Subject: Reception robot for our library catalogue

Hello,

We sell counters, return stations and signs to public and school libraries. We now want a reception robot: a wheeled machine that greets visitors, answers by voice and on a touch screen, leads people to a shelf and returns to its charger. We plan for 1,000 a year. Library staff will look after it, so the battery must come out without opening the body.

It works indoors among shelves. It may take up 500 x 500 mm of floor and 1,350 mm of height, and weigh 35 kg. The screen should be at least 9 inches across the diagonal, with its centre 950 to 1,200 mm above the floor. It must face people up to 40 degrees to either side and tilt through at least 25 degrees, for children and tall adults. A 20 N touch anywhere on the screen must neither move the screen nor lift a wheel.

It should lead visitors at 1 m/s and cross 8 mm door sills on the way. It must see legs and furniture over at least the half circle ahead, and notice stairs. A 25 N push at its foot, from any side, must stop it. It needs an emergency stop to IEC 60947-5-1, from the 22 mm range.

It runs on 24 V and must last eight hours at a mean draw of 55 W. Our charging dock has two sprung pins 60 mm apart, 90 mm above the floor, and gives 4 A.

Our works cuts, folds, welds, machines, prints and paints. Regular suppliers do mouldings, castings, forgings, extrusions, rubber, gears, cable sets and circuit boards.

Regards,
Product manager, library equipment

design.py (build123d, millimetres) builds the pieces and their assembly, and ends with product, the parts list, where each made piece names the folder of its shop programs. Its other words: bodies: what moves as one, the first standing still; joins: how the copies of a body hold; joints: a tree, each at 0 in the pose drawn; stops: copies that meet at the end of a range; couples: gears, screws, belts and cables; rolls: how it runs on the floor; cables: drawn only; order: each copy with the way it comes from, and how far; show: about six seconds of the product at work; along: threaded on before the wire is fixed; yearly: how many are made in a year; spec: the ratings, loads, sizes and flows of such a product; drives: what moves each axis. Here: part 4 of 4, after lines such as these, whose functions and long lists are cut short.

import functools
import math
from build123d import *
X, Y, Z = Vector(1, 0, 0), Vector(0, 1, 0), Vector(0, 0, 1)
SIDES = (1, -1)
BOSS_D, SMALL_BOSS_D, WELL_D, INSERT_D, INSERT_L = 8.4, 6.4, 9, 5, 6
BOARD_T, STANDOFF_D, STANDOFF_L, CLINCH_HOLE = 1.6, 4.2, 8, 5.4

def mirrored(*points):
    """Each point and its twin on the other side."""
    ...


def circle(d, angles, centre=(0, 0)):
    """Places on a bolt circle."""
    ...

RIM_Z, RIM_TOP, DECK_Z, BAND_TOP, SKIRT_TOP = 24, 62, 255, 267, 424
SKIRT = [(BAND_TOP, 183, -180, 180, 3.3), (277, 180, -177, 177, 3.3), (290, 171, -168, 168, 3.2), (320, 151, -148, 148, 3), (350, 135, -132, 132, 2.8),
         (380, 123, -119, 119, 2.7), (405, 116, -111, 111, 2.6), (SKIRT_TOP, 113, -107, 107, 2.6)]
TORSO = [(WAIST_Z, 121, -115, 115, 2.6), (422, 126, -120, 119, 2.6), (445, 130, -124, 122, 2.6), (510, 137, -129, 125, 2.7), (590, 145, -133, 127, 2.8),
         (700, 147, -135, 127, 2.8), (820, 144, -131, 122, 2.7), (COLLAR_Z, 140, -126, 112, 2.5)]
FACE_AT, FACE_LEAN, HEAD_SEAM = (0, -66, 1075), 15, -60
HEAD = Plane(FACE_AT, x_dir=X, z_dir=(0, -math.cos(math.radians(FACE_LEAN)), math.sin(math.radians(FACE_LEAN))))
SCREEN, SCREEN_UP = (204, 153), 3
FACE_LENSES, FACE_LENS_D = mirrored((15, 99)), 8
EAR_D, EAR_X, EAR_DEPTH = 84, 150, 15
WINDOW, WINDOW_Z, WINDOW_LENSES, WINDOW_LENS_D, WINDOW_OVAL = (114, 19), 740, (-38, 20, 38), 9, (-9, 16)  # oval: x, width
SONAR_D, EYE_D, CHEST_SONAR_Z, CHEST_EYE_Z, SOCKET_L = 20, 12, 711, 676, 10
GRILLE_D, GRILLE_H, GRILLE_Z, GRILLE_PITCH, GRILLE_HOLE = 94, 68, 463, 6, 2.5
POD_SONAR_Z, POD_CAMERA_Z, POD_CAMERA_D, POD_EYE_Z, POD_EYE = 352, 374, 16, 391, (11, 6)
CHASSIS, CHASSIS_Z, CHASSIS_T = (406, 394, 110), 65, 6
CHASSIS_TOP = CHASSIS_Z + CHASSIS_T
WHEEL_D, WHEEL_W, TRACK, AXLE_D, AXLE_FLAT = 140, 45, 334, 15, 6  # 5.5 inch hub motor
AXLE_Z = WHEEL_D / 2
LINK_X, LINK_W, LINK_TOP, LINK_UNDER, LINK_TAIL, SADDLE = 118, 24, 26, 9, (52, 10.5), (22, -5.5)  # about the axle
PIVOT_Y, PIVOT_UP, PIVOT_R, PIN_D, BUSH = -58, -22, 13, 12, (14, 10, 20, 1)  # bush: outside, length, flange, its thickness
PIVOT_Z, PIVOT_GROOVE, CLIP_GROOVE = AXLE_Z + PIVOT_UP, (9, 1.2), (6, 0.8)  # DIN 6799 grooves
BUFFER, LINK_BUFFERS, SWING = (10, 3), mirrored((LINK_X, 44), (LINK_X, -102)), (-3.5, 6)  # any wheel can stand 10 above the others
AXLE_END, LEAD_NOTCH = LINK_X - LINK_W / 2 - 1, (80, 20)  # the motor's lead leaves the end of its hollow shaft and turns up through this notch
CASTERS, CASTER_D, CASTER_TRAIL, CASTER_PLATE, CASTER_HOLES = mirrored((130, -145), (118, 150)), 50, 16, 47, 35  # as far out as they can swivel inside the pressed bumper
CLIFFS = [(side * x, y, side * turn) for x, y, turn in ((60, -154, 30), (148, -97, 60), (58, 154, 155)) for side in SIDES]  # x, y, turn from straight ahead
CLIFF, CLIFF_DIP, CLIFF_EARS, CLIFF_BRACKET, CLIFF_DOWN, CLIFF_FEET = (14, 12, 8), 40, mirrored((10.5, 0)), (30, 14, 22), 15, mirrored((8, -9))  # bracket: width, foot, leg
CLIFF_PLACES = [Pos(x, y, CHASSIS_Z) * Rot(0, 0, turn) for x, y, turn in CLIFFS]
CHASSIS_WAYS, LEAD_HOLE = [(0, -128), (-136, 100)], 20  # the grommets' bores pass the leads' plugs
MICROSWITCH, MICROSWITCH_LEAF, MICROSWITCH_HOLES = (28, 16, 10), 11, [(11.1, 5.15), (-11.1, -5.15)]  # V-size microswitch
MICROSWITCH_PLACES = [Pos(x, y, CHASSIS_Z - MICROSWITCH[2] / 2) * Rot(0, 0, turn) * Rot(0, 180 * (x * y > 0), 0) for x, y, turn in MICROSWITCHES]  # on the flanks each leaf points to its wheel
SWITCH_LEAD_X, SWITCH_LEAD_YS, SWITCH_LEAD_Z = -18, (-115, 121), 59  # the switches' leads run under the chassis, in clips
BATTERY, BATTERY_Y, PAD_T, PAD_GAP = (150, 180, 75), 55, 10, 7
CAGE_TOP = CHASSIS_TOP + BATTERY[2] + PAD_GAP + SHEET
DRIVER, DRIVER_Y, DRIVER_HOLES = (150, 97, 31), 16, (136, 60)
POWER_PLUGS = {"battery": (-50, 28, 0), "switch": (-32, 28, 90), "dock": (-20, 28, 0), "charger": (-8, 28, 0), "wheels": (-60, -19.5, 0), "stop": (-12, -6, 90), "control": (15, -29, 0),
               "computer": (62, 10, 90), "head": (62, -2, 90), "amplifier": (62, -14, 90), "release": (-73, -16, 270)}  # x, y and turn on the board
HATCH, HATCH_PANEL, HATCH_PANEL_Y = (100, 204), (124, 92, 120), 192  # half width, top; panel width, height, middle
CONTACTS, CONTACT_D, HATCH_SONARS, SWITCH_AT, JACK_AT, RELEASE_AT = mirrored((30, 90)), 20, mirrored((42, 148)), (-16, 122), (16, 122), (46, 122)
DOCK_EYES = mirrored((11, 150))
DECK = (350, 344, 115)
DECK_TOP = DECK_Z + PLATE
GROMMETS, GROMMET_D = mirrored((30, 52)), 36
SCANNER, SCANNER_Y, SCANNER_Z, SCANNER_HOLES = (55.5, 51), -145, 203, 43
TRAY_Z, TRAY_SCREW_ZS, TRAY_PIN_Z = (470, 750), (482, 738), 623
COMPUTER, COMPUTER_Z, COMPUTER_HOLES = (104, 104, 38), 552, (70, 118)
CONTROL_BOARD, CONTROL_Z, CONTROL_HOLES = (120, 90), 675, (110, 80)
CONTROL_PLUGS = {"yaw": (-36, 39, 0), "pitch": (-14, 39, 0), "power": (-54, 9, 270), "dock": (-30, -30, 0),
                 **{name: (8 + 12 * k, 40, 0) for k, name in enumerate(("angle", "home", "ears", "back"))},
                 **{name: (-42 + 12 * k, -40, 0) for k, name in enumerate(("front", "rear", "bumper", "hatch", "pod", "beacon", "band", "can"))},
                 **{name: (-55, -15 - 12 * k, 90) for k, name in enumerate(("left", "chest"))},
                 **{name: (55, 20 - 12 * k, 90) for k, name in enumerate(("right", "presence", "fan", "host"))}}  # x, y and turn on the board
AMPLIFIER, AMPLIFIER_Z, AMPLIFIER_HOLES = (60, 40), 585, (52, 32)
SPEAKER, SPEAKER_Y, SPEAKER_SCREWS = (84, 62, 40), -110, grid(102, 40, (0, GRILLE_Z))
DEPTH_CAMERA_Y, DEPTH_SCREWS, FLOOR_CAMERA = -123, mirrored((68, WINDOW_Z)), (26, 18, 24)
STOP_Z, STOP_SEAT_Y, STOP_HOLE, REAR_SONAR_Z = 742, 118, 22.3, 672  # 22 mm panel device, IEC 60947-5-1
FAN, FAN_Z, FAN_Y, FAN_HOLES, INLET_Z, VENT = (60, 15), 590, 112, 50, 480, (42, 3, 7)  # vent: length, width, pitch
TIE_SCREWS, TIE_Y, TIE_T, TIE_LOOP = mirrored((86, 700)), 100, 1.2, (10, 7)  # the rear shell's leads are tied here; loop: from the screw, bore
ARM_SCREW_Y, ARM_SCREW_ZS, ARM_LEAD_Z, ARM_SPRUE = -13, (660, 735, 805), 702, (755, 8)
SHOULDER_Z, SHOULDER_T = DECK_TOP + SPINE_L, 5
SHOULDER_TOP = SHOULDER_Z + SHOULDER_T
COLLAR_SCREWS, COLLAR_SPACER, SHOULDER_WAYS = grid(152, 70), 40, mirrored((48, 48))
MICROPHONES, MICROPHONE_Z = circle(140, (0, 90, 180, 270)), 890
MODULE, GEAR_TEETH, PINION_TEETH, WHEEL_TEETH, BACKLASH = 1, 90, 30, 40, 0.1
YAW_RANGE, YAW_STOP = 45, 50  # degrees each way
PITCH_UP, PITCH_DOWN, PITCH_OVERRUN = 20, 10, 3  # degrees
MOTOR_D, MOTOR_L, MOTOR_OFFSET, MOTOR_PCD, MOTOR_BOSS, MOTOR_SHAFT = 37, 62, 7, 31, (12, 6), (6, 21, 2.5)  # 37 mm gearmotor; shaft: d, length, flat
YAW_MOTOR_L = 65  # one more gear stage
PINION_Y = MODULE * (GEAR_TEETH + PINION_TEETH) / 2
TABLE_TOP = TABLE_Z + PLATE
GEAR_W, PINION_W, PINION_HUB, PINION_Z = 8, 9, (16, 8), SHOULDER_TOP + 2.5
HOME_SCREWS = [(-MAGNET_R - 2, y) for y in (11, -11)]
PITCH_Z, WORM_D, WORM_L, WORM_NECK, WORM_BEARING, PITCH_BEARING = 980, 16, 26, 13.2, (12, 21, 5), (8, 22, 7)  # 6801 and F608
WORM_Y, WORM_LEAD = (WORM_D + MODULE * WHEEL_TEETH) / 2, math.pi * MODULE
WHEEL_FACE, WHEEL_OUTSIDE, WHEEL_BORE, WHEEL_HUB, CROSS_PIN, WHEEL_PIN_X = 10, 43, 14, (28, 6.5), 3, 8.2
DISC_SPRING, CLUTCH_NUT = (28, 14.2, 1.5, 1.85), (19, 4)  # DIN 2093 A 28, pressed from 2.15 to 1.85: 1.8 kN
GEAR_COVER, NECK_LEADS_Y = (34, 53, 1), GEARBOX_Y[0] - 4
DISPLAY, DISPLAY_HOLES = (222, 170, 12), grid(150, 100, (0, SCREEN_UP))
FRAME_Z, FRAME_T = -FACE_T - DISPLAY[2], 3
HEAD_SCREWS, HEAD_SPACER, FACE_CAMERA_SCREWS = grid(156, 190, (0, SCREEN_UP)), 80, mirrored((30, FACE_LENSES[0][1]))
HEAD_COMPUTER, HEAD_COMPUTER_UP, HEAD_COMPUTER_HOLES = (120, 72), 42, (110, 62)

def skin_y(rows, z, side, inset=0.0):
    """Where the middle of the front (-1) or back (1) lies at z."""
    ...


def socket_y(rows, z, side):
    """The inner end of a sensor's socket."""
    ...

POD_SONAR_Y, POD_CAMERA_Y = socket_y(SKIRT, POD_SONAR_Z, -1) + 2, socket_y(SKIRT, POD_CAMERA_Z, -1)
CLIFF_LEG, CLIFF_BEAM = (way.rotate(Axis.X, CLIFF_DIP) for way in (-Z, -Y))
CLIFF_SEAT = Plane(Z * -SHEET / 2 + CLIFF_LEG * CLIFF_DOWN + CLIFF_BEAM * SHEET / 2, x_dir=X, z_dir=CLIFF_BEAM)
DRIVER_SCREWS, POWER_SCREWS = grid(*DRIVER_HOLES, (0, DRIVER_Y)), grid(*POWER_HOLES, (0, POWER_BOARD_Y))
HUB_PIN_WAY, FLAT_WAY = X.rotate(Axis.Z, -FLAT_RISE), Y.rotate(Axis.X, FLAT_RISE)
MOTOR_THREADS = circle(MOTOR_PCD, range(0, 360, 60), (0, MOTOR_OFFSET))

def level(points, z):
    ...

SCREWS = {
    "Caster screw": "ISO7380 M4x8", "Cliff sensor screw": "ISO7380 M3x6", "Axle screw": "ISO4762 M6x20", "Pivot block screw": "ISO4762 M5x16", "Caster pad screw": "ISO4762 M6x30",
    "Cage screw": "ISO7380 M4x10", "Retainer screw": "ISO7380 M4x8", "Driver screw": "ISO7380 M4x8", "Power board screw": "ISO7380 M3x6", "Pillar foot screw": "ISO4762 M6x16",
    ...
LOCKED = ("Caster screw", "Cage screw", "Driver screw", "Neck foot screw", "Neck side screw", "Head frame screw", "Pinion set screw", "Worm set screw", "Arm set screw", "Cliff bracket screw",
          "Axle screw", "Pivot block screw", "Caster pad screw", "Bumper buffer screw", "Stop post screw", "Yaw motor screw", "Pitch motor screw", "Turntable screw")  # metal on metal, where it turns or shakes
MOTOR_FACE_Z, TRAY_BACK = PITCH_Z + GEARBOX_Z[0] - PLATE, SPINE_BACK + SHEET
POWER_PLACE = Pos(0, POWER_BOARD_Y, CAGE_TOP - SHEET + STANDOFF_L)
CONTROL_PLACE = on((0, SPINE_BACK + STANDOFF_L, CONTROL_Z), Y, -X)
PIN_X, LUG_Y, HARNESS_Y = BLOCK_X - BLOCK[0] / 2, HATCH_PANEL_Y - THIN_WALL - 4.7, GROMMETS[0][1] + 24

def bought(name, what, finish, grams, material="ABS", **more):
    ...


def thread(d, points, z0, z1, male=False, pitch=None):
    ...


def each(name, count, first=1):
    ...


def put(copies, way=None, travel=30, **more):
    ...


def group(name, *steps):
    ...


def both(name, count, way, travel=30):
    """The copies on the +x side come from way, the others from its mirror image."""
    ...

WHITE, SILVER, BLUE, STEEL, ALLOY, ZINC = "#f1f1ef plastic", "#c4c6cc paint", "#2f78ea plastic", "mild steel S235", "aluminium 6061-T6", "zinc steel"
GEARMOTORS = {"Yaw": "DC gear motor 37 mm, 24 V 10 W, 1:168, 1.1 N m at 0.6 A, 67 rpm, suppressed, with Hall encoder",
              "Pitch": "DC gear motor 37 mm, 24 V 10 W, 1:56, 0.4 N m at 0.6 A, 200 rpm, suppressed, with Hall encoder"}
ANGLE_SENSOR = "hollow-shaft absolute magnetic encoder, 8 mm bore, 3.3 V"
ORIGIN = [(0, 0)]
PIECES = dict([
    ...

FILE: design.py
    bought("Depth camera", "structured-light depth camera, USB 5 V 2 W", "#3a3a3e plastic", 90), bought("Fan", "fan 60 x 15, 5 V 1 W", "black plastic", 35),
    bought("Microphone array", "four-microphone ring array, USB 5 V", "green plastic", 20, "FR4"),
    bought("Emergency stop button", "latching emergency stop button 22 mm, two normally closed contacts, 24 V 3 A", "red plastic", 45, threads=thread(22, ORIGIN, 0, -12, True, 1)),
    bought("Stop button nut", "panel nut M22 x 1", "black plastic", 3, threads=thread(22, ORIGIN, 0, 5, pitch=1)),
    bought("Head computer", "Android interaction computer 12 V 8 W, 8 GB, with radio module and antennas", "green plastic", 150, "FR4"),
    bought("Touch display", "10 inch 4:3 touch display 12 V 5 W", "#17449c plastic", 480, threads=thread(3, [(x, y - SCREEN_UP) for x, y in DISPLAY_HOLES], FRAME_Z, FRAME_Z + 6)),
    bought("Face camera", "two-lens face camera, USB 5 V", "#26282c plastic", 14, threads=thread(3, [(x, 0) for x, _ in FACE_CAMERA_SCREWS], 0, 6)),
    *(bought(f"{axis} motor", what, "steel", 180, "steel", threads=thread(3, MOTOR_THREADS, 0, -5)) for axis, what in GEARMOTORS.items()),
    *(bought(f"{axis} motor shaft", what, "steel", 6, "steel") for axis, what in GEARMOTORS.items()),
    bought("Home switch", "Hall home switch 5 V", "black plastic", 3), bought("Angle sensor", ANGLE_SENSOR, "black plastic", 6), bought("Angle sensor rotor", ANGLE_SENSOR, "white plastic", 1),
    *(bought(f"Yaw bearing {ring} ring", "ball bearing 6806-2Z, 30 x 42 x 7", "steel", grams, "steel") for ring, grams in (("outer", 17), ("inner", 9))),
    *(bought(f"Pitch bearing {ring} ring", "flanged ball bearing F608-2Z, 8 x 22 x 7", "steel", grams, "steel") for ring, grams in (("outer", 10), ("inner", 3))),
    *(bought(name, f"slotted spring pin ISO 8752 {size}", "blackened steel", grams, "spring steel")
      for name, size, grams in (("Pitch stop pin", "5 x 80", 8), ("Wheel cross pin", "3 x 24", 0.9), ("Bracket pin", "4 x 24", 1.5), ("Tray pin", "4 x 24", 1.5))),
    bought("Worm wheel", "throated worm wheel without hub, module 1, 40 teeth, for a 16 mm single-start right-hand worm, 43 x 10, bore 14 H7", "bronze", 100, "phosphor bronze"),
    bought("Clutch disc spring", "disc spring DIN 2093 A 28 x 14.2 x 1.5, free height 2.15", "blackened steel", 5, "spring steel"),
    bought("Clutch nut", "thin hexagon nut M14 x 1 with thread lock", ZINC, 5, "steel", threads=thread(WHEEL_BORE, ORIGIN, 0, CLUTCH_NUT[1])),
    bought("Contact lug", "crimp ring terminal M5", "tin", 1, "copper"), bought("Neck lead clamp", "self-adhesive flat cable clamp 35 x 5", "black plastic", 2, "PA6"),
    bought("Harness clamp", "self-adhesive stand-off harness clamp 22 mm", "black plastic", 3, "PA6"), bought("Lead tie", "cable tie with screw eye, 100 x 4", "black plastic", 1, "PA6"),
    bought("Sleeve circlip", "circlip DIN 471 30 x 1.5", "blackened steel", 3, "spring steel", flexible=True),
    *(bought(f"{where} slot nut", "T-slot nut M4 with spring ball, slot 6", ZINC, 2, "steel", threads=thread(4, ORIGIN, -0.6, -4.8)) for where in ("Skirt", "Bracket", "Tray")),
    bought("Collar spacer", "hexagon spacer M4 x 40, male and female", "brass", 13, "brass", threads=thread(4, ORIGIN, 0, 10) + thread(4, ORIGIN, COLLAR_SPACER, COLLAR_SPACER + INSERT_L, True)),
    bought("Head spacer", "hexagon spacer M4 x 80, male and female", "aluminium", 9, "aluminium", threads=thread(4, ORIGIN, HEAD_SPACER, HEAD_SPACER - 10) + thread(4, ORIGIN, 0, -8, True)),
    *((name, {"bought": size}) for name, size in {
        **SCREWS, **{name: f"{SCREWS[name]} with thread lock" for name in LOCKED},
        "Worm bearing outer ring": "BEARING 6801", "Worm bearing inner ring": "BEARING 6801", "Pivot clip": "DIN6799 9", "Pitch clip": "DIN6799 6", "Contact nut": "ISO4032 M5", "Lug nut": "ISO4035 M5",
        "Main switch": "SWITCH rocker", "Brake release switch": "SWITCH rocker", "Charging socket": "JACK 5.5x2.1", "Socket nut": "ISO4035 M8x1", "Home magnet": "MAGNET 6x5", "Droop buffer": "FOOT 10x3",
        **dict.fromkeys((f"{where} clinch nut" for where in ("Cage", "Foot", "Ear", "Skirt", "Bracket", "Tray")), "CLINCH M4"),
        **dict.fromkeys(("Power standoff", "Control standoff", "Amplifier standoff", "Head standoff"), "STANDOFF M3x8"), "Collar insert": "INSERT M4x6", "Head insert": "INSERT M4x6"}.items()),
])

WHEELS = (("left", 1, 1), ("right", 2, -1))  # as the robot sees them: name, copy, side
SIDE_SHELLS = ("Side shell-1", "Right side shell-1")
BODIES = {
    "frame": ["Chassis plate-1"],
    **{f"{name} link": [f"Swing link-{k}", f"Hub motor stator-{k}", f"Axle cap-{k}", *each("Axle screw", 2, 2 * k - 1), *each("Pivot bush", 2, 2 * k - 1),
                        f"Caster pad-{k}", *each("Caster pad screw", 2, 2 * k - 1), f"Caster plate-{k}", *each("Caster screw", 4, 4 * k - 3)] for name, k, _ in WHEELS},
    **{f"{name} wheel": [f"Hub motor rotor-{k}", f"Tyre-{k}"] for name, k, _ in WHEELS},
    **{f"caster {part} {k}": [f"Caster {part}-{k}"] for k in range(1, 5) for part in ("fork", "wheel")},
    "yaw pinion": ["Yaw motor shaft-1", "Yaw pinion-1", "Pinion set screw-1"],
    "neck": ["Yaw sleeve-1", "Circlip spacer-1", "Sleeve circlip-1", *each("Yaw bearing inner ring", 2), "Yaw gear-1", "Home magnet-1", "Turntable-1", "Stop post-1", "Stop post screw-1", *each("Gear screw", 4), *each("Turntable screw", 4),
             *each("Neck bracket", 2), *each("Neck foot screw", 4), "Pitch housing-1", *each("Neck side screw", 4), *each("Worm bearing outer ring", 2), "Bearing cap-1", *each("Bearing cap screw", 4),
             "Motor plate-1", "Pitch motor-1", *each("Pitch motor screw", 4), *each("Motor plate screw", 4), *each("Pitch bearing outer ring", 2), "Pitch stop pin-1", "Angle sensor-1",
             *each("Angle sensor screw", 2), *each("Gear cover", 2), "Neck lead clamp-1", "Neck cover-1", *each("Neck cover screw", 4), "Neck bowl-1", *each("Bowl screw", 3)],
    "worm": ["Worm-1", "Pitch motor shaft-1", "Worm set screw-1", *each("Worm bearing inner ring", 2)],
    "head": ["Pitch pin-1", "Worm wheel-1", "Clutch hub-1", "Clutch disc spring-1", "Clutch nut-1", "Wheel cross pin-1",
             *each("Pitch bearing inner ring", 2), *each("Pitch clip", 2), "Angle sensor rotor-1", *each("Head arm", 2), *each("Arm set screw", 2),
             "Head frame-1", *each("Head frame screw", 4), *each("Head standoff", 4), "Head computer-1", *each("Head computer screw", 4), "Face camera-1", *each("Face camera screw", 2), "Touch display-1",
             *each("Display screw", 4), "Head front-1", "Face panel-1", *each("Head insert", 4), *each("Ear", 2), *each("Ear LED ring", 2), *each("Head spacer", 4), "Head rear-1", *each("Head shell screw", 4)],
}


def joined(how, host, *copies):
    return [[copy, host, how] for copy in copies]


JOINS = [
    *(j for _, k, _ in WHEELS for j in joined("press", f"Swing link-{k}", *each("Pivot bush", 2, 2 * k - 1)) + joined("press", f"Pivot block-{k}", f"Pivot pin-{k}")),
    *joined("glue", "Chassis plate-1", *each("Droop buffer", 4), *each("Lead clip", 5)), *joined("glue", "Battery cage-1", *each("Cage pad", 2)), *joined("glue", "Battery retainer-1", "Retainer pad-1"),
    *joined("press", "Battery cage-1", *each("Power standoff", 4), *each("Cage clinch nut", 4), *each("Foot clinch nut", 4), *each("Ear clinch nut", 6)),
    *(j for k in (1, 2) for j in joined("press", f"Skirt bracket-{k}", f"Skirt clinch nut-{k}", f"Skirt clinch nut-{k + 2}") + joined("glue", f"Shell bracket-{k}", f"Harness clamp-{k}")),
    *([f"Bracket clinch nut-{k}", f"Shell bracket-{k}", "press"] for k in range(1, 5)),
    *joined("snap", "Rear hatch-1", "Main switch-1", "Brake release switch-1"), *joined("glue", "Rear hatch-1", *each("Hatch ultrasonic sensor", 2), *each("Docking receiver", 2)), *joined("glue", "Deck-1", "Band LED strip-1"),
    *joined("glue", "Sensor pod-1", "Skirt-1", "Skirt ultrasonic sensor-1", "Floor camera-1", "Infrared receiver-1"),
    *joined("press", "Electronics tray-1", *each("Tray clinch nut", 4), *each("Control standoff", 4), *each("Amplifier standoff", 4)),
    *joined("press", "Yaw housing-1", *each("Yaw bearing outer ring", 2)), *joined("glue", "Pitch housing-1", *each("Gear cover", 2), "Neck lead clamp-1"),
    *joined("press", "Pitch housing-1", *each("Worm bearing outer ring", 2), *each("Pitch bearing outer ring", 2), "Pitch stop pin-1"),
    *joined("glue", "Worm-1", *each("Worm bearing inner ring", 2)),  # a slip fit with retaining compound
    *joined("press", "Clutch hub-1", "Wheel cross pin-1"), *joined("press", "Pitch pin-1", "Angle sensor rotor-1"),
    *(j for k in (1, 2) for j in joined("press", f"Spine post-{k}", *each("Bracket pin", 3, 3 * k - 2), f"Tray pin-{k}")),
    *joined("glue", "Torso front-1", "Chest window-1", "Chest ultrasonic sensor-1", "Presence sensor-1"), *joined("glue", "Torso rear-1", "Back ultrasonic sensor-1"),
    *(j for k in (1, 2) for j in joined("glue", SIDE_SHELLS[k - 1], f"Side LED strip-{k}", f"Side light-{k}") + joined("glue", f"Ear-{k}", f"Ear LED ring-{k}", "Head front-1")),
    *joined("press", "Collar-1", *each("Collar insert", 4)), *joined("press", "Head front-1", *each("Head insert", 4)),  # these knurled inserts are melted in
    *joined("glue", "Collar-1", "Microphone array-1"), *joined("press", "Head frame-1", *each("Head standoff", 4)), *joined("glue", "Head front-1", "Face panel-1"),
]


def hinge(name, base, at, axis, **more):
    return {"name": name, "type": "hinge", "on": base, "moves": more.pop("moves", name), "at": list(at), "axis": list(axis), **more}


JOINTS = [
    *(hinge(f"{name} link", "frame", (side * LINK_X, PIVOT_Y, PIVOT_Z), X, range=list(SWING), holds_by="load") for name, _, side in WHEELS),  # the floor sets their angles
    *(hinge(f"{name} wheel", f"{name} link", (side * TRACK / 2, 0, AXLE_Z), X) for name, _, side in WHEELS),
    *(hinge(f"caster fork {k}", base, (x, y, CHASSIS_Z - 9), Z) for k, ((x, y), base) in enumerate(zip(CASTERS, ("left link", "right link", "frame", "frame")), 1)),
    *(hinge(f"caster wheel {k}", f"caster fork {k}", (x, y + CASTER_TRAIL, CASTER_D / 2), X) for k, (x, y) in enumerate(CASTERS, 1)),
    # The neck's ranges are the working ones: the stop post meets its slot's ends 5 degrees further, the stop pin 3 degrees further.
    hinge("head yaw", "frame", (0, 0, SHOULDER_Z), Z, moves="neck", range=[-YAW_RANGE, YAW_RANGE]), hinge("yaw pinion", "frame", (0, PINION_Y, PINION_Z), Z),
    hinge("head pitch", "neck", (0, 0, PITCH_Z), X, moves="head", range=[-PITCH_UP, PITCH_DOWN]), hinge("worm", "neck", (0, WORM_Y, PITCH_Z), Z),
]

OUT, IN = HEAD.z_dir, -HEAD.z_dir
ORDER = [
    put("Chassis plate-1"),
    *(step for k, (_, _, turn) in enumerate(CLIFFS, 1) for beam in [CLIFF_BEAM.rotate(Axis.Z, turn)] for step in (
        group(f"cliff {k}", put(f"Cliff bracket-{k}"), put(f"Cliff sensor-{k}", beam), put(each("Cliff sensor screw", 2, 2 * k - 1), beam)), put(f"@cliff {k}", -Z))),
    put(each("Cliff bracket screw", 12), -Z), put(each("Bumper switch", 6), -Z), put(each("Bumper switch screw", 12), -Z), put(each("Chassis grommet", 2), Z), put(each("Droop buffer", 4), Z),
    put(each("Bumper buffer", 8), -Z), put(each("Bumper buffer screw", 8), -Z), put(each("Lead clip", 5), -Z),
    *(step for name, k, side in WHEELS for step in (
        group(f"{name} pivot", put(f"Pivot block-{k}"), put(f"Pivot pin-{k}", X * -side, 70)), put(f"@{name} pivot", -Z, 40), put(each("Pivot block screw", 4, 4 * k - 3), Z),
        group(f"{name} link", put(f"Swing link-{k}"), put(f"Pivot bush-{2 * k - 1}", X, 15), put(f"Pivot bush-{2 * k}", -X, 15)), put(f"@{name} link", X * side, 110), put(f"Pivot clip-{k}", -Z),
        put(f"Caster pad-{k}", -Z), put(each("Caster pad screw", 2, 2 * k - 1), Z, 40),
        put([f"Hub motor stator-{k}", f"Hub motor rotor-{k}", f"Tyre-{k}"], -Z, 110), put(f"Axle cap-{k}", -Z), put(each("Axle screw", 2, 2 * k - 1), -Z))),
    put(each("Bumper mount", 4), -Z), put("Bumper rim-1", -Z, 70), put(each("Rim screw", 4), -Z),
    *(put([f"Caster plate-{k}", f"Caster fork-{k}", f"Caster wheel-{k}"], -Z, 50) for k in range(1, 5)), put(each("Caster screw", 16), -Z, 75),
    put(each("Pillar", 4), Z, 120), put(each("Pillar foot screw", 4), -Z), put("Base cover-1", Z, 210),
    group("cage", put("Battery cage-1"), put(each("Power standoff", 4), -Z), put(each("Cage clinch nut", 4), -Z), put(each("Foot clinch nut", 4), Z, 12), put(each("Ear clinch nut", 6), -Y, 12),
          put(each("Cage pad", 2), -Z), put("Wheel driver-1", Z), put(each("Driver screw", 4), Z), put("Power board-1", Z), put(each("Power board screw", 4), Z)),
    put("@cage", Y, 260), put(each("Cage screw", 4), -Z, 75), put("Battery-1", Y, 260),
    group("retainer", put("Battery retainer-1"), put("Retainer pad-1", -Y)), put("@retainer", Y, 70), put(each("Retainer screw", 2), Y),
    group("hatch", put("Rear hatch-1"), put(each("Charging contact", 2), Y), put(each("Contact nut", 2), -Y), put(each("Contact lug", 2), -Y), put(each("Lug nut", 2), -Y),
          put(["Main switch-1", "Brake release switch-1"], Y), put("Charging socket-1", Y), put("Socket nut-1", -Y),
          put(each("Hatch ultrasonic sensor", 2), -Y), put(each("Docking receiver", 2), -Y)), put("@hatch", Y, 50), put(each("Hatch screw", 4), Y),
    group("cradle", put("Scanner cradle-1"), put("Laser scanner-1", Z, 60), put(each("Scanner screw", 4), -Z)),
    group("scanner", put("Scanner tray-1"), put("@cradle", -Z, 60), put(each("Cradle screw", 4), -Z)), put("@scanner", Z, 70),
    *(group(f"post {k}", put(f"Spine post-{k}"), put(each("Skirt slot nut", 2, 2 * k - 1), Z, 450), put(each("Bracket slot nut", 2, 4 * k - 3), Z, 330), put(each("Bracket slot nut", 2, 4 * k - 1), Z, 70),
            put(f"Tray slot nut-{k}", Z, 370), put(f"Tray slot nut-{k + 2}", Z, 120), put(each("Bracket pin", 3, 3 * k - 2), X * side), put(f"Tray pin-{k}", Y)) for _, k, side in WHEELS),
    group("spine", put("Deck-1"), put("@post 1", Z), put("@post 2", Z), put(each("Spine foot screw", 4), -Z), put(each("Deck grommet", 2), Z), put("Band LED strip-1", Z)), put("@spine", Z),
    put(each("Deck screw", 4), Z), put(each("Cover screw", 10), Z), put("Light band-1", Z, 600), put(each("Band screw", 4), Z),
    *(group(f"skirt bracket {k}", put(f"Skirt bracket-{k}"), put([f"Skirt clinch nut-{k}", f"Skirt clinch nut-{k + 2}"], -Z)) for k in (1, 2)),
    put("@skirt bracket 1", X), put("@skirt bracket 2", -X), *both("Skirt bracket screw", 2, X),
    group("pod", put("Sensor pod-1"), put("Skirt ultrasonic sensor-1", Y), put("Floor camera-1", Y), put("Infrared receiver-1", Y)),
    group("skirt", put("Skirt-1"), put("@pod", -Y, 50)), put("@skirt", Z, 600), put(each("Skirt screw", 4), Z),
    *(step for k, side in enumerate(SIDES * 2, 1) for step in (group(f"shell bracket {k}", put(f"Shell bracket-{k}"), put(f"Bracket clinch nut-{k}", -Y)), put(f"@shell bracket {k}", X * side))),
    *both("Shell bracket screw", 4, X),
    group("electronics", put("Electronics tray-1"), put(each("Tray clinch nut", 4), -Y), put(each("Control standoff", 4), -Y), put(each("Amplifier standoff", 4), Y), put("Audio amplifier-1", -Y),
          put(each("Amplifier screw", 4), -Y), put("Navigation computer-1", Y), put(each("Computer screw", 4), Y), put("Control board-1", Y), put(each("Control board screw", 4), Y)),
    put("@electronics", Y, 100), put(each("Tray screw", 4), Y), put(each("Harness clamp", 2), Y),
    group("turntable", put("Yaw gear-1"), put("Home magnet-1", Z), put("Turntable-1", Z), put(each("Gear screw", 4), Z), put("Stop post-1", -Z), put("Stop post screw-1", Z)),
    group("yaw", put("Yaw housing-1"), put(["Yaw bearing outer ring-2", "Yaw bearing inner ring-2"], Z, 50), put("Bearing spacer-1", Z, 40), put(["Yaw bearing outer ring-1", "Yaw bearing inner ring-1"], Z),
          put("Shoulder plate-1", Z), put(each("Housing screw", 4), Z), put(each("Shoulder grommet", 2), Z),
          put(["Yaw motor-1", "Yaw motor shaft-1"], -Z), put(each("Yaw motor screw", 4), Z), put("Yaw pinion-1", Z),
          put("Pinion set screw-1", Y), put("Home switch-1", Z), put(each("Home switch screw", 2), Z), put("Yaw sleeve-1", Z, 60), put("Circlip spacer-1", -Z), put("Sleeve circlip-1", -Z)),
    put("@yaw", Z, 80), put(each("Shoulder screw", 4), Z), put("@turntable", Z, 40), put(each("Turntable screw", 4), Z),
    group("pitch motor", put(["Pitch motor-1", "Pitch motor shaft-1"]), put("Motor plate-1", Z), put(each("Pitch motor screw", 4), Z)),
    group("clutch", put("Clutch hub-1"), put("Worm wheel-1", -X), put("Clutch disc spring-1", -X), put("Clutch nut-1", -X)),
    group("pitch", put("Pitch housing-1"), put(["Worm bearing outer ring-1", "Worm bearing inner ring-1"], Z, 70), put("Worm-1", Z, 80), put(["Worm bearing outer ring-2", "Worm bearing inner ring-2"], Z),
          put("Bearing cap-1", Z), put(each("Bearing cap screw", 4), Z), put("@pitch motor", -Z), put(each("Motor plate screw", 4), -Z), put("Worm set screw-1", Y),
          put(["Pitch bearing outer ring-1", "Pitch bearing inner ring-1"], X), put(["Pitch bearing outer ring-2", "Pitch bearing inner ring-2"], -X), put("@clutch", -Y, 50),
          put("Pitch pin-1", X, 70), put("Wheel cross pin-1", -Y, 40), put(each("Pitch clip", 2), Z, 40), put("Pitch stop pin-1", X, 70), put(["Angle sensor-1", "Angle sensor rotor-1"], X),
          put(each("Angle sensor screw", 2), X), put("Gear cover-1", -Y), put("Gear cover-2", Y), put("Neck lead clamp-1", -Y), *both("Neck bracket", 1, X), *both("Neck side screw", 2, X)),
    put("@pitch", Z), put(each("Neck foot screw", 4), Z), put("Neck cover-1", Z, 160), put(each("Neck cover screw", 4), Z),
    *(group(f"{name} side", put(SIDE_SHELLS[k - 1]), put(f"Side LED strip-{k}", X * side), put(f"Side light-{k}", X * side)) for name, k, side in WHEELS),
    group("chest", put("Torso front-1"), put("Chest window-1", -Y), put("Depth camera-1", Y), put(each("Depth camera screw", 2), Y), put("Chest ultrasonic sensor-1", Y), put("Presence sensor-1", Y),
          put("Speaker-1", Y), put(each("Speaker screw", 4), Y), put("@left side", X), put("@right side", -X), *both("Side shell screw", 3, -X)),
    put("@chest", -Y, 190), put(each("Torso front screw", 4), Y),
    group("collar", put("Collar-1"), put(each("Collar insert", 4), -Z), put(each("Collar spacer", 4), -Z), put("Microphone array-1", -Z, 60)), put("@collar", Z, 180), put(each("Collar screw", 4), -Z),
    put("Neck bowl-1", Z, 100), put(each("Bowl screw", 3), Z),
    *(put(f"Head arm-{k}", path=[[side * 11, 0, 0], [0, 0, 60]]) for _, k, side in WHEELS), put(each("Arm set screw", 2), FLAT_WAY),
    group("head frame", put("Head frame-1"), put(each("Head standoff", 4), OUT), put("Head computer-1", IN), put(each("Head computer screw", 4), IN), put("Face camera-1", OUT), put(each("Face camera screw", 2), IN)),
    put("@head frame", OUT), put(each("Head frame screw", 4), OUT), put("Touch display-1", OUT), put(each("Display screw", 4), IN),
    *(group(f"{name} ear", put(f"Ear-{k}"), put(f"Ear LED ring-{k}", X * -side)) for name, k, side in WHEELS),
    group("face", put("Head front-1"), put(each("Head insert", 4), IN), put("Face panel-1", OUT), put("@left ear", IN, 60), put("@right ear", IN, 60)),
    put("@face", OUT, 120), put(each("Head spacer", 4), IN), put("Head rear-1", path=[list(IN * 45), [0, 130, 0]]), put(each("Head shell screw", 4), IN, 70),
    group("back", put("Torso rear-1"), put("Emergency stop button-1", Y, 50), put("Stop button nut-1", -Y, 40), put("Back ultrasonic sensor-1", -Y), put("Fan-1", -Y), put(each("Fan screw", 4), -Y),
          put(each("Lead tie", 2), -Y), put(each("Lead tie screw", 2), -Y)),
    put("@back", Y, 140), put(each("Torso rear screw", 4), Y, 50),
]


# ================================================================ harness
def cable(d, *runs, finish="black rubber"):
    """runs: a body with its corners, or corners on the frame. Each corner is rounded to four diameters."""
    runs = runs if isinstance(next(iter(runs[0])), str) else [("frame", *runs)]
    bodies, spots = zip(*((run[0], Vector(p)) for run in runs for p in run[1:]))
    legs = [b - a for a, b in zip(spots, spots[1:])]
    marks = [(bodies[0], spots[0], legs[0])]
    for k, (a, b) in enumerate(zip(legs, legs[1:]), 1):
        reach = min(4 * d * math.tan(math.radians(a.get_angle(b) / 2)) + 1, a.length * (0.9 if k == 1 else 0.48), b.length * (0.9 if k == len(legs) - 1 else 0.48))
        marks += [(bodies[k], spots[k] - a.normalized() * reach, a), (bodies[k], spots[k] + b.normalized() * reach, b)]
    marks.append((bodies[-1], spots[-1], legs[-1]))
    return {"d": d, "finish": finish, "through": [[body, [round(v, 1) for v in spot], [round(v, 3) for v in way.normalized()]] for body, spot, way in marks]}


def power_plug(name, out):
    """The two corners of a lead that leaves a plug."""
    return [(POWER_PLACE * Pos(*POWER_PLUGS[name][:2], BOARD_T + up)).position for up in (0, out)]


def control_plug(name, out=26):
    return [(CONTROL_PLACE * Pos(*CONTROL_PLUGS[name][:2], BOARD_T + up)).position for up in (0, out)]


def riser(side, lane, behind=True):
    """Through a grommet and up the spine, where it may step out behind the computer. Power takes the +x side."""
    x, y = (circle(15, range(0, 360, 60), GROMMETS[side < 0]) + [GROMMETS[side < 0]])[lane]
    out = HARNESS_Y - GROMMETS[0][1]
    return [(x, y, DECK_Z - 28), (x, y, SKIRT_TOP + 8)] + [(x, y + out, TRAY_Z[0] + 10), (x, y + out, COMPUTER_Z + 50)] * behind


def under_tray(x, port):
    """From the front of the spine to a port on the computer's underside."""
    return [(x, -12, TRAY_Z[0] - 18), (x, port, TRAY_Z[0] - 18), (x, port, COMPUTER_Z - COMPUTER[1] / 2)]


def head_points(*points):
    return [HEAD.from_local_coords(p) for p in points]


def through_neck(d, below, x, y, *head):
    """Through the yaw sleeve and the clamp on the pitch housing, then into the head in a loop that gives the 13 mm which nodding takes."""
    neck = (x, y, TABLE_TOP + 8), (2 * x, NECK_LEADS_Y, TABLE_TOP + 50), (2 * x, NECK_LEADS_Y, PITCH_Z + 24)
    return cable(d, ("frame", *below, (x, y, TRAY_Z[1] + 14)), ("neck", *neck), ("head", *head_points((2 * x, -16, -55), (2 * x, -16, -94), (2 * x, 16, -94), *head)))


def over_tray(name):
    start, out = control_plug(name, 16)
    return [start, out, (out.X / 2, out.Y, TRAY_Z[1] + 10)]


def sensor_tail(rows, z, side, shift=0):
    return 0, socket_y(rows, z, side) + shift - side * 8, z


def pod_lead(start, x):
    return [start, (0, -78, start[2]), (x, -30, SKIRT_TOP + 16), (x, 68, SKIRT_TOP + 22), (x, 68, COMPUTER_Z + 50)]


def cliff_lead(k, aside=0):
    """From a cliff sensor's underside, round the end of its bracket and up to the chassis."""
    start = CLIFF_SEAT.from_local_coords((0, -CLIFF[1] / 2, CLIFF[2] / 2))
    return [(CLIFF_PLACES[k] * Pos(p)).position for p in (start, start + CLIFF_LEG * 9, (aside, 38, -8))]


def switch_lead(k, along=0):
    """The two corners of a lead that leaves the back of a bumper switch."""
    return [(MICROSWITCH_PLACES[k] * Pos(along, MICROSWITCH[1] / 2 + out, 0)).position for out in (0, 7)]


def motor_lead(name, side):
    """Out of the hollow shaft, and up beside the cage in a bow that gives the link its swing."""
    x, port = side * (LEAD_NOTCH[0] + 4), DRIVER_TOP - 13
    return cable(6, (f"{name} link", (side * AXLE_END, 0, AXLE_Z), (x, 0, AXLE_Z)), ("frame", (x + side * 4, -35, (AXLE_Z + port) / 2), (x + side * 4, 0, port), (side * (DRIVER[0] / 2 - 15), 0, port)))


def service_loop(side, lane):
    """Down through a tie on the rear shell, into a loop that lets this shell stand 220 off while its leads are plugged."""
    (x, z), y = TIE_SCREWS[0], TIE_Y - TIE_T - TIE_LOOP[1] / 2 + 0.2 + 1.5 * lane
    x, top, low = side * (x - TIE_LOOP[0]), z + 26 + 3 * lane, z - 138 - 2 * lane
    return [(x - side * 26, y - 4, top), (x, y, top), (x, y, low), (x - side * 10, y - 24, low)]


def through_chassis(way, dx, dy, up):
    x, y = CHASSIS_WAYS[way]
    return [(x + dx, y + dy, CHASSIS_Z - 12), (x + dx, y + dy, CHASSIS_TOP + up)]


def round_the_spine(side, name, *front):
    start, out = control_plug(name)
    return [*front, (side * 82, -25, start.Z), (side * 82, out.Y, start.Z), out, start]


PORT_Z, DRIVER_TOP, COMPUTER_TOP, HEAD_PORT = COMPUTER_Z - COMPUTER[1] / 2, CAGE_TOP + DRIVER[2], COMPUTER_Z + COMPUTER[1] / 2, (HEAD_COMPUTER_UP - 34.5, FRAME_Z - STANDOFF_L - 6)
HEAD_SOCKET = (HEAD_COMPUTER_UP - 28, FRAME_Z - STANDOFF_L - BOARD_T - 9)
AMPLIFIER_Y, BATTERY_BACK, RED = TRAY_BACK - STANDOFF_L - BOARD_T - 8, BATTERY_Y + BATTERY[1] / 2, "red rubber"

# Rails
#   24 V, 15 A fuse    battery -> power board; charged at 4 A from the dock contacts or the socket, each through its own ideal diode
#   24 V wheels, 9 A   power board, relays K1 and K2 in series -> wheel driver; K1 charges it through 2.2 ohm, and K2 closes when the controller reads it within 1.5 V of the battery
#   24 V neck, 1.1 A   the same relays and a fuse -> the control board's two bridges, limited to 0.6 A (yaw) and 0.45 A (pitch)
#   12 V, 5 A          power board's converter, behind the main switch -> navigation computer with its USB units 19 W, head 14 W, amplifier 10 W, control board 10 W: 4.4 A
#   5 V, 2 A           control board's converter -> lights, fan, ultrasonic, cliff and infrared sensors, home switch
#   3.3 V, 0.2 A       control board's regulator -> controller, neck encoders, angle sensor
# Loads and inputs
#   hub motors and their encoders     wheel driver, one cable each; it takes its orders by CAN from the control board. Once K1 and K2 are open, relay K3 lays
#                                     the 2.2 ohm across the driver's supply, and the motors brake into it through the bridges' diodes: 30 N at full speed, none at rest
#   brake release switch              power board, plug release; it opens that circuit for pushing, and the controller does not drive off while it is open
#   yaw and pitch motors, encoders    control board, plugs yaw and pitch; home switch and angle sensor on plugs home and angle
#   stop button                       one contact makes the wheel driver brake, which takes 0.6 s; the other (power board, plug stop) starts a timer that drops
#                                     K1 and K2 after 0.8 s; the controller stops the neck at once, and the computers stay on
#   dock contacts, charging socket    each is read by the controller; a charger in the socket also holds K1 open. The pack's own board reads its thermistor
#   cliff sensors, bumper switches    plugs front and rear, a serial bus each; the six switches in series on plug bumper. Any of them stops the wheels
#   ultrasonic sensors                one serial bus on plugs hatch, pod, chest and back
#   beacon and docking receivers      plugs beacon and dock; presence sensor on plug presence; fan on plug fan; lights on plugs band, left, right and ears
#   scanner, cameras, microphones     USB of the navigation computer, which also feeds the amplifier and reaches the head by Ethernet
#   display and face camera           head computer
# Plugs that fit each other's sockets have the same voltage and order of pins.
# Each cable holds all the cores of its load and ends in a keyed plug; those on the battery cage and the hatch are long enough to draw these out
CABLES = [
    # supply
    cable(5, (-58, BATTERY_BACK, 135), (-58, 165, 135), (-58, 165, 203), *power_plug("battery", 42)[::-1], finish=RED),
    cable(3.5, (SWITCH_AT[0] + 3.5, HATCH_PANEL_Y - 17, SWITCH_AT[1]), (SWITCH_AT[0] + 3.5, 160, SWITCH_AT[1]), (-24, 160, 195), *power_plug("switch", 34)[::-1], finish=RED),
    cable(3.5, (JACK_AT[0], HATCH_PANEL_Y - 13, JACK_AT[1]), (JACK_AT[0], 162, JACK_AT[1]), (8, 162, 189), *power_plug("charger", 28)[::-1], finish=RED),
    *(cable(2.5, (x, LUG_Y - 2.2, z + 16), (x, LUG_Y - 2.2, z + 22), (x, 168, z + 38), (x * 0.9, 168, 201), *power_plug("dock", 40)[::-1], finish=colour) for (x, z), colour in zip(CONTACTS, (RED, "black rubber"))),
    cable(2.5, *power_plug("battery", 20), (*DRIVER_SCREWS[1], CAGE_TOP + 28), (*DRIVER_SCREWS[1], CAGE_TOP + 5.2), finish="green rubber"),  # ground strap to cage and chassis
    cable(5, *power_plug("wheels", 42), (-52, 38, DRIVER_TOP + 22), (-52, 38, DRIVER_TOP), finish=RED),
    cable(3.5, (RELEASE_AT[0] + 3.5, HATCH_PANEL_Y - 17, RELEASE_AT[1]), (RELEASE_AT[0] + 3.5, 160, RELEASE_AT[1]), (56, 160, 184), (-60, 146, 198), *power_plug("release", 36)[::-1], finish=RED),
    *(motor_lead(name, side) for name, _, side in WHEELS),
    cable(6, *power_plug("control", 36), *riser(1, 0), (44, 72, 650), *control_plug("power", 34)[::-1], finish=RED),
    cable(4, *power_plug("computer", 40), *riser(1, 5, False)[:1], (*riser(1, 5)[0][:2], PORT_Z), finish=RED),
    cable(3, *power_plug("amplifier", 30), *riser(1, 4, False), (20, -12, TRAY_Z[0] - 10), (8, -12, AMPLIFIER_Z - 15), (8, AMPLIFIER_Y, AMPLIFIER_Z - 15), finish=RED),
    *(cable(3, *below, (*below[-1][:2], CONTROL_Z - 45), (*service_loop(1, lane)[-1][:2], CONTROL_Z - 45), *service_loop(1, lane)[::-1], (30, 62, STOP_Z), (4 * lane, 62, STOP_Z), (4 * lane, STOP_SEAT_Y - 36, STOP_Z),
            finish="yellow rubber") for lane, below in ((1, [*power_plug("stop", 40), *riser(1, 2)]), (-1, [(*riser(1, 3)[0][:2], DRIVER_TOP), *riser(1, 3)[1:]]))),
    through_neck(4, [*power_plug("head", 38), *riser(1, 6, False), (38, -6, TRAY_Z[0] - 10), (38, -6, CONTROL_Z)], 7, -3, (14, *HEAD_SOCKET)),
    # base
    cable(3, (*riser(-1, 3)[0][:2], DRIVER_TOP), *riser(-1, 3)[1:], *control_plug("can", 34)[::-1]),

    *(cable(2.5, *cliff_lead(a, aside), *cliff_lead(b)[::-1]) for a, aside, b in ((2, -20, 0), (3, 20, 1), (4, 0, 5))),
    cable(2.5, *cliff_lead(0), (0, -110, 57), *cliff_lead(1)[::-1]),
    cable(2.5, *cliff_lead(1), *through_chassis(0, -3, 3, 41), (-14, -80, 188), (-14, 0, 202), *riser(-1, 5), *control_plug("front", 42)[::-1]),
    cable(2.5, *cliff_lead(5), (-70, 100, 55), *through_chassis(1, 0, 0, 51), (-100, 50, 205), *riser(-1, 4), *control_plug("rear", 42)[::-1]),
    cable(2, *switch_lead(0, 3), *through_chassis(0, 3, -2, 41), (-8, -80, 188), (-8, 0, 202), *riser(-1, 0), *control_plug("bumper", 42)[::-1]),
    cable(2, *switch_lead(0, -3), *level([(SWITCH_LEAD_X, y) for y in (-130, 130)], SWITCH_LEAD_Z), *switch_lead(1, 3)[::-1]),
    *(cable(2, *switch_lead(end, side * along), *level([(side * x, SWITCH_LEAD_YS[end]) for x in (40, 140)], SWITCH_LEAD_Z), *switch_lead(k, -5)[::-1])
      for end, along, flanks in ((0, 9, (2, 3)), (1, -9, (4, 5))) for k, side in zip(flanks, SIDES)),
    cable(3, (DOCK_EYES[0][0], HATCH_PANEL_Y - SOCKET_L - 6, DOCK_EYES[0][1] + 3.6), (4, 172, 214), (-10, 110, 214), *riser(-1, 1), *control_plug("dock", 46)[::-1]),
    cable(2.5, *((x - math.copysign(3.6, x), HATCH_PANEL_Y - SOCKET_L - 6, z) for x, z in DOCK_EYES)),
    cable(2.5, *((x, y, z) for (x, z), ys in zip(HATCH_SONARS, ((174, 152), (152, 174))) for y in ys)),
    cable(2.5, (HATCH_SONARS[1][0], 176, HATCH_SONARS[1][1] + 6), (HATCH_SONARS[1][0], 170, 206), *riser(-1, 2), *control_plug("hatch", 42)[::-1]),
    cable(3.5, (0, SCANNER_Y + SCANNER[0] / 2, SCANNER_Z + 8), (0, -95, SCANNER_Z + 8), (-22, -60, 206), (-22, 10, 206), *riser(-1, 6, False)[:1], (*riser(-1, 6)[0][:2], PORT_Z)),
    cable(2, (0, DECK[1] / 2 - 5, DECK_TOP + 1.2), (0, 120, DECK_TOP + 1.2), (-14, 66, 370), (-16, 70, COMPUTER_Z + 50), *control_plug("band", 36)[::-1]),
    # skirt and torso
    cable(2.5, *pod_lead(sensor_tail(SKIRT, POD_SONAR_Z, -1, 2), -4), *control_plug("pod", 38)[::-1]),
    cable(2, *pod_lead((0, round(skin_y(SKIRT, POD_EYE_Z, -1)) + 9, POD_EYE_Z), -9), *control_plug("beacon", 38)[::-1]),
    cable(3, (0, POD_CAMERA_Y + FLOOR_CAMERA[2], POD_CAMERA_Z), (0, -70, POD_CAMERA_Z), *under_tray(3, 34)),
    cable(4, (14, DEPTH_CAMERA_Y + 20, WINDOW_Z), (14, -55, WINDOW_Z), (14, -55, PORT_Z), *under_tray(14, 34)),
    cable(3, *under_tray(-14, 34)[::-1], (-14, -14, AMPLIFIER_Z + 15), (-14, AMPLIFIER_Y, AMPLIFIER_Z + 15)),
    cable(3, (-6, AMPLIFIER_Y, AMPLIFIER_Z - 15), (-6, -35, AMPLIFIER_Z - 15), (-6, -45, GRILLE_Z + 10), (-6, SPEAKER_Y + SPEAKER[2], GRILLE_Z + 10)),
    *(cable(2.5, *round_the_spine(side, name, sensor_tail(TORSO, z, -1), (0, -92, z))) for side, name, z in ((1, "chest", CHEST_SONAR_Z), (-1, "presence", CHEST_EYE_Z))),
    *(cable(2, (side * 159.5, -3, ARM_LEAD_Z + 10), (side * 161, -10, ARM_LEAD_Z + 1), (side * 149, ARM_SCREW_Y, ARM_LEAD_Z), (side * 120, ARM_SCREW_Y, ARM_LEAD_Z),
            (side * 90, 56, control_plug(name)[0].Z), *control_plug(name)[::-1]) for name, _, side in WHEELS),
    cable(2.5, sensor_tail(TORSO, REAR_SONAR_Z, 1), (0, 92, REAR_SONAR_Z), (-44, 92, REAR_SONAR_Z), *service_loop(-1, 1), (-68, 72, control_plug("back")[0].Z), *control_plug("back", 40)[::-1]),
    cable(2, (-FAN[0] / 2, FAN_Y - 8, FAN_Z + 10), (-50, FAN_Y - 8, FAN_Z + 10), *service_loop(-1, -1), (-74, 68, control_plug("fan")[0].Z), *control_plug("fan", 36)[::-1]),
    cable(3, *control_plug("host", 18), (-48, 48, COMPUTER_TOP + 24), (-48, 48, COMPUTER_TOP)),
    cable(3, (*SHOULDER_WAYS[0], MICROPHONE_Z - BOARD_T), (*SHOULDER_WAYS[0], COMPUTER_TOP)),
    # neck and head
    cable(4, (8, PINION_Y + MOTOR_OFFSET, SHOULDER_Z - YAW_MOTOR_L), (8, PINION_Y + MOTOR_OFFSET, TRAY_Z[1] + 4), *control_plug("yaw")[::-1]),
    cable(2, (HOME_SCREWS[0][0] - 5, 0, SHOULDER_TOP + 7), (-67, 0, SHOULDER_TOP + 7), (-66, 26, SHOULDER_TOP + 10), (*SHOULDER_WAYS[1], SHOULDER_TOP + 10), (*SHOULDER_WAYS[1], TRAY_Z[1]), *control_plug("home")[::-1]),
    cable(4, ("frame", *over_tray("pitch"), (0, 6, TRAY_Z[1] + 12)), ("neck", (0, 6, MOTOR_FACE_Z - MOTOR_L))),
    cable(2.5, ("frame", *over_tray("angle"), (2, -2, TRAY_Z[1] + 14)), ("neck", (2, -2, TABLE_TOP + 6), (14, -24, TABLE_TOP + 24), (25.5, -30, TABLE_TOP + 60), (25.5, -30, PITCH_Z), (25.5, -13, PITCH_Z))),
    through_neck(4.5, [*under_tray(-38, 34)[::-1], (-38, -8, CONTROL_Z)], 0, -7.5, (0, *HEAD_SOCKET)),
    through_neck(3, over_tray("ears"), -7, -3, (-14, 16, -66), (-60, 0, -66), (-100, 0, HEAD_SEAM - 29), (11.6 - EAR_X, 0, HEAD_SEAM - 29)),
    cable(3, ("head", *head_points(*mirrored((EAR_X - 11.6, 29, HEAD_SEAM))))),
    cable(2, ("head", *head_points((18, -40, FRAME_Z + 3), (18, -40, HEAD_PORT[1]), (24, -8, HEAD_PORT[1]), (24, *HEAD_PORT)))),
    cable(2.5, ("head", *head_points((0, FACE_LENSES[0][1] - 1, FRAME_Z), (0, FACE_LENSES[0][1] - 1, -46), (42, 50, -46), (42, 50, FRAME_Z - STANDOFF_L - BOARD_T - 7)))),
]

product = {
    "name": "Library reception robot",
    "yearly": 1000,
    "pieces": PIECES,
    "bodies": BODIES,
    "joins": JOINS,
    "joints": JOINTS,
    "stops": [{"joint": f"{name} link", "at": angle, "between": [f"Swing link-{k}", f"Droop buffer-{k + 2 * end}"]} for name, k, _ in WHEELS for end, angle in enumerate(SWING)],
    "couples": [{"follows": "yaw pinion", "drive": "head yaw", "ratio": -GEAR_TEETH / PINION_TEETH, "between": ["Yaw pinion-1", "Yaw gear-1"]},
                {"follows": "worm", "drive": "head pitch", "ratio": -WHEEL_TEETH, "between": ["Worm-1", "Worm wheel-1"]}],
    # Peaks are what the current limits allow: 8 A in a wheel, 0.6 A in the yaw motor. The pitch motor's 0.45 A give 4.5 N m through the worm, and the clutch slips at 4.
    # The wheel driver ramps up at 0.5 m/s2 and brakes at 2 m/s2 (2.2 N m a wheel), at which all casters stay down. A 10 mm sill takes 3.3 N m a wheel and a friction of 0.6.
    "drives": [*({"joint": f"{name} wheel", "by": [f"Hub motor stator-{k}", f"Hub motor rotor-{k}"], "rated": 3, "peak": 5, "speed": 990, "brake": False} for name, k, _ in WHEELS),
               {"joint": "head yaw", "by": ["Yaw motor-1", "Yaw motor shaft-1"], "rated": 2.5, "peak": 3, "speed": 60, "brake": False},
               {"joint": "head pitch", "by": ["Pitch motor-1", "Pitch motor shaft-1"], "rated": 3, "peak": 4, "speed": 30, "brake": False}],
    "rolls": {"along": [0, -1, 0], "wheels": [*([f"{name} wheel", f"Tyre-{k}"] for name, k, _ in WHEELS), *([f"caster wheel {k}", f"Caster wheel-{k}"] for k in range(1, 5))]},
    "cables": CABLES,
    "order": ORDER,
    "show": [{"move": {"roll": 450}, "seconds": 1.6}, {"light": True, "seconds": 0.3}, {"move": {"head yaw": 40}, "seconds": 0.8}, {"move": {"head yaw": -40}, "seconds": 1.4},
             {"move": {"head yaw": 0, "head pitch": 10}, "seconds": 0.8}, {"move": {"head pitch": -19}, "seconds": 1}, {"move": {"head pitch": 0, "roll": 0}, "seconds": 1.4}],
    "spec": {"grams": 31000, "size": [430, 418, 1190], "volts": 24, "watts": 55, "run_hours": 8, "loads": [{"on": "Touch display-1", "newtons": 20, "way": list(IN), "at": list(FACE_AT)}]},
}
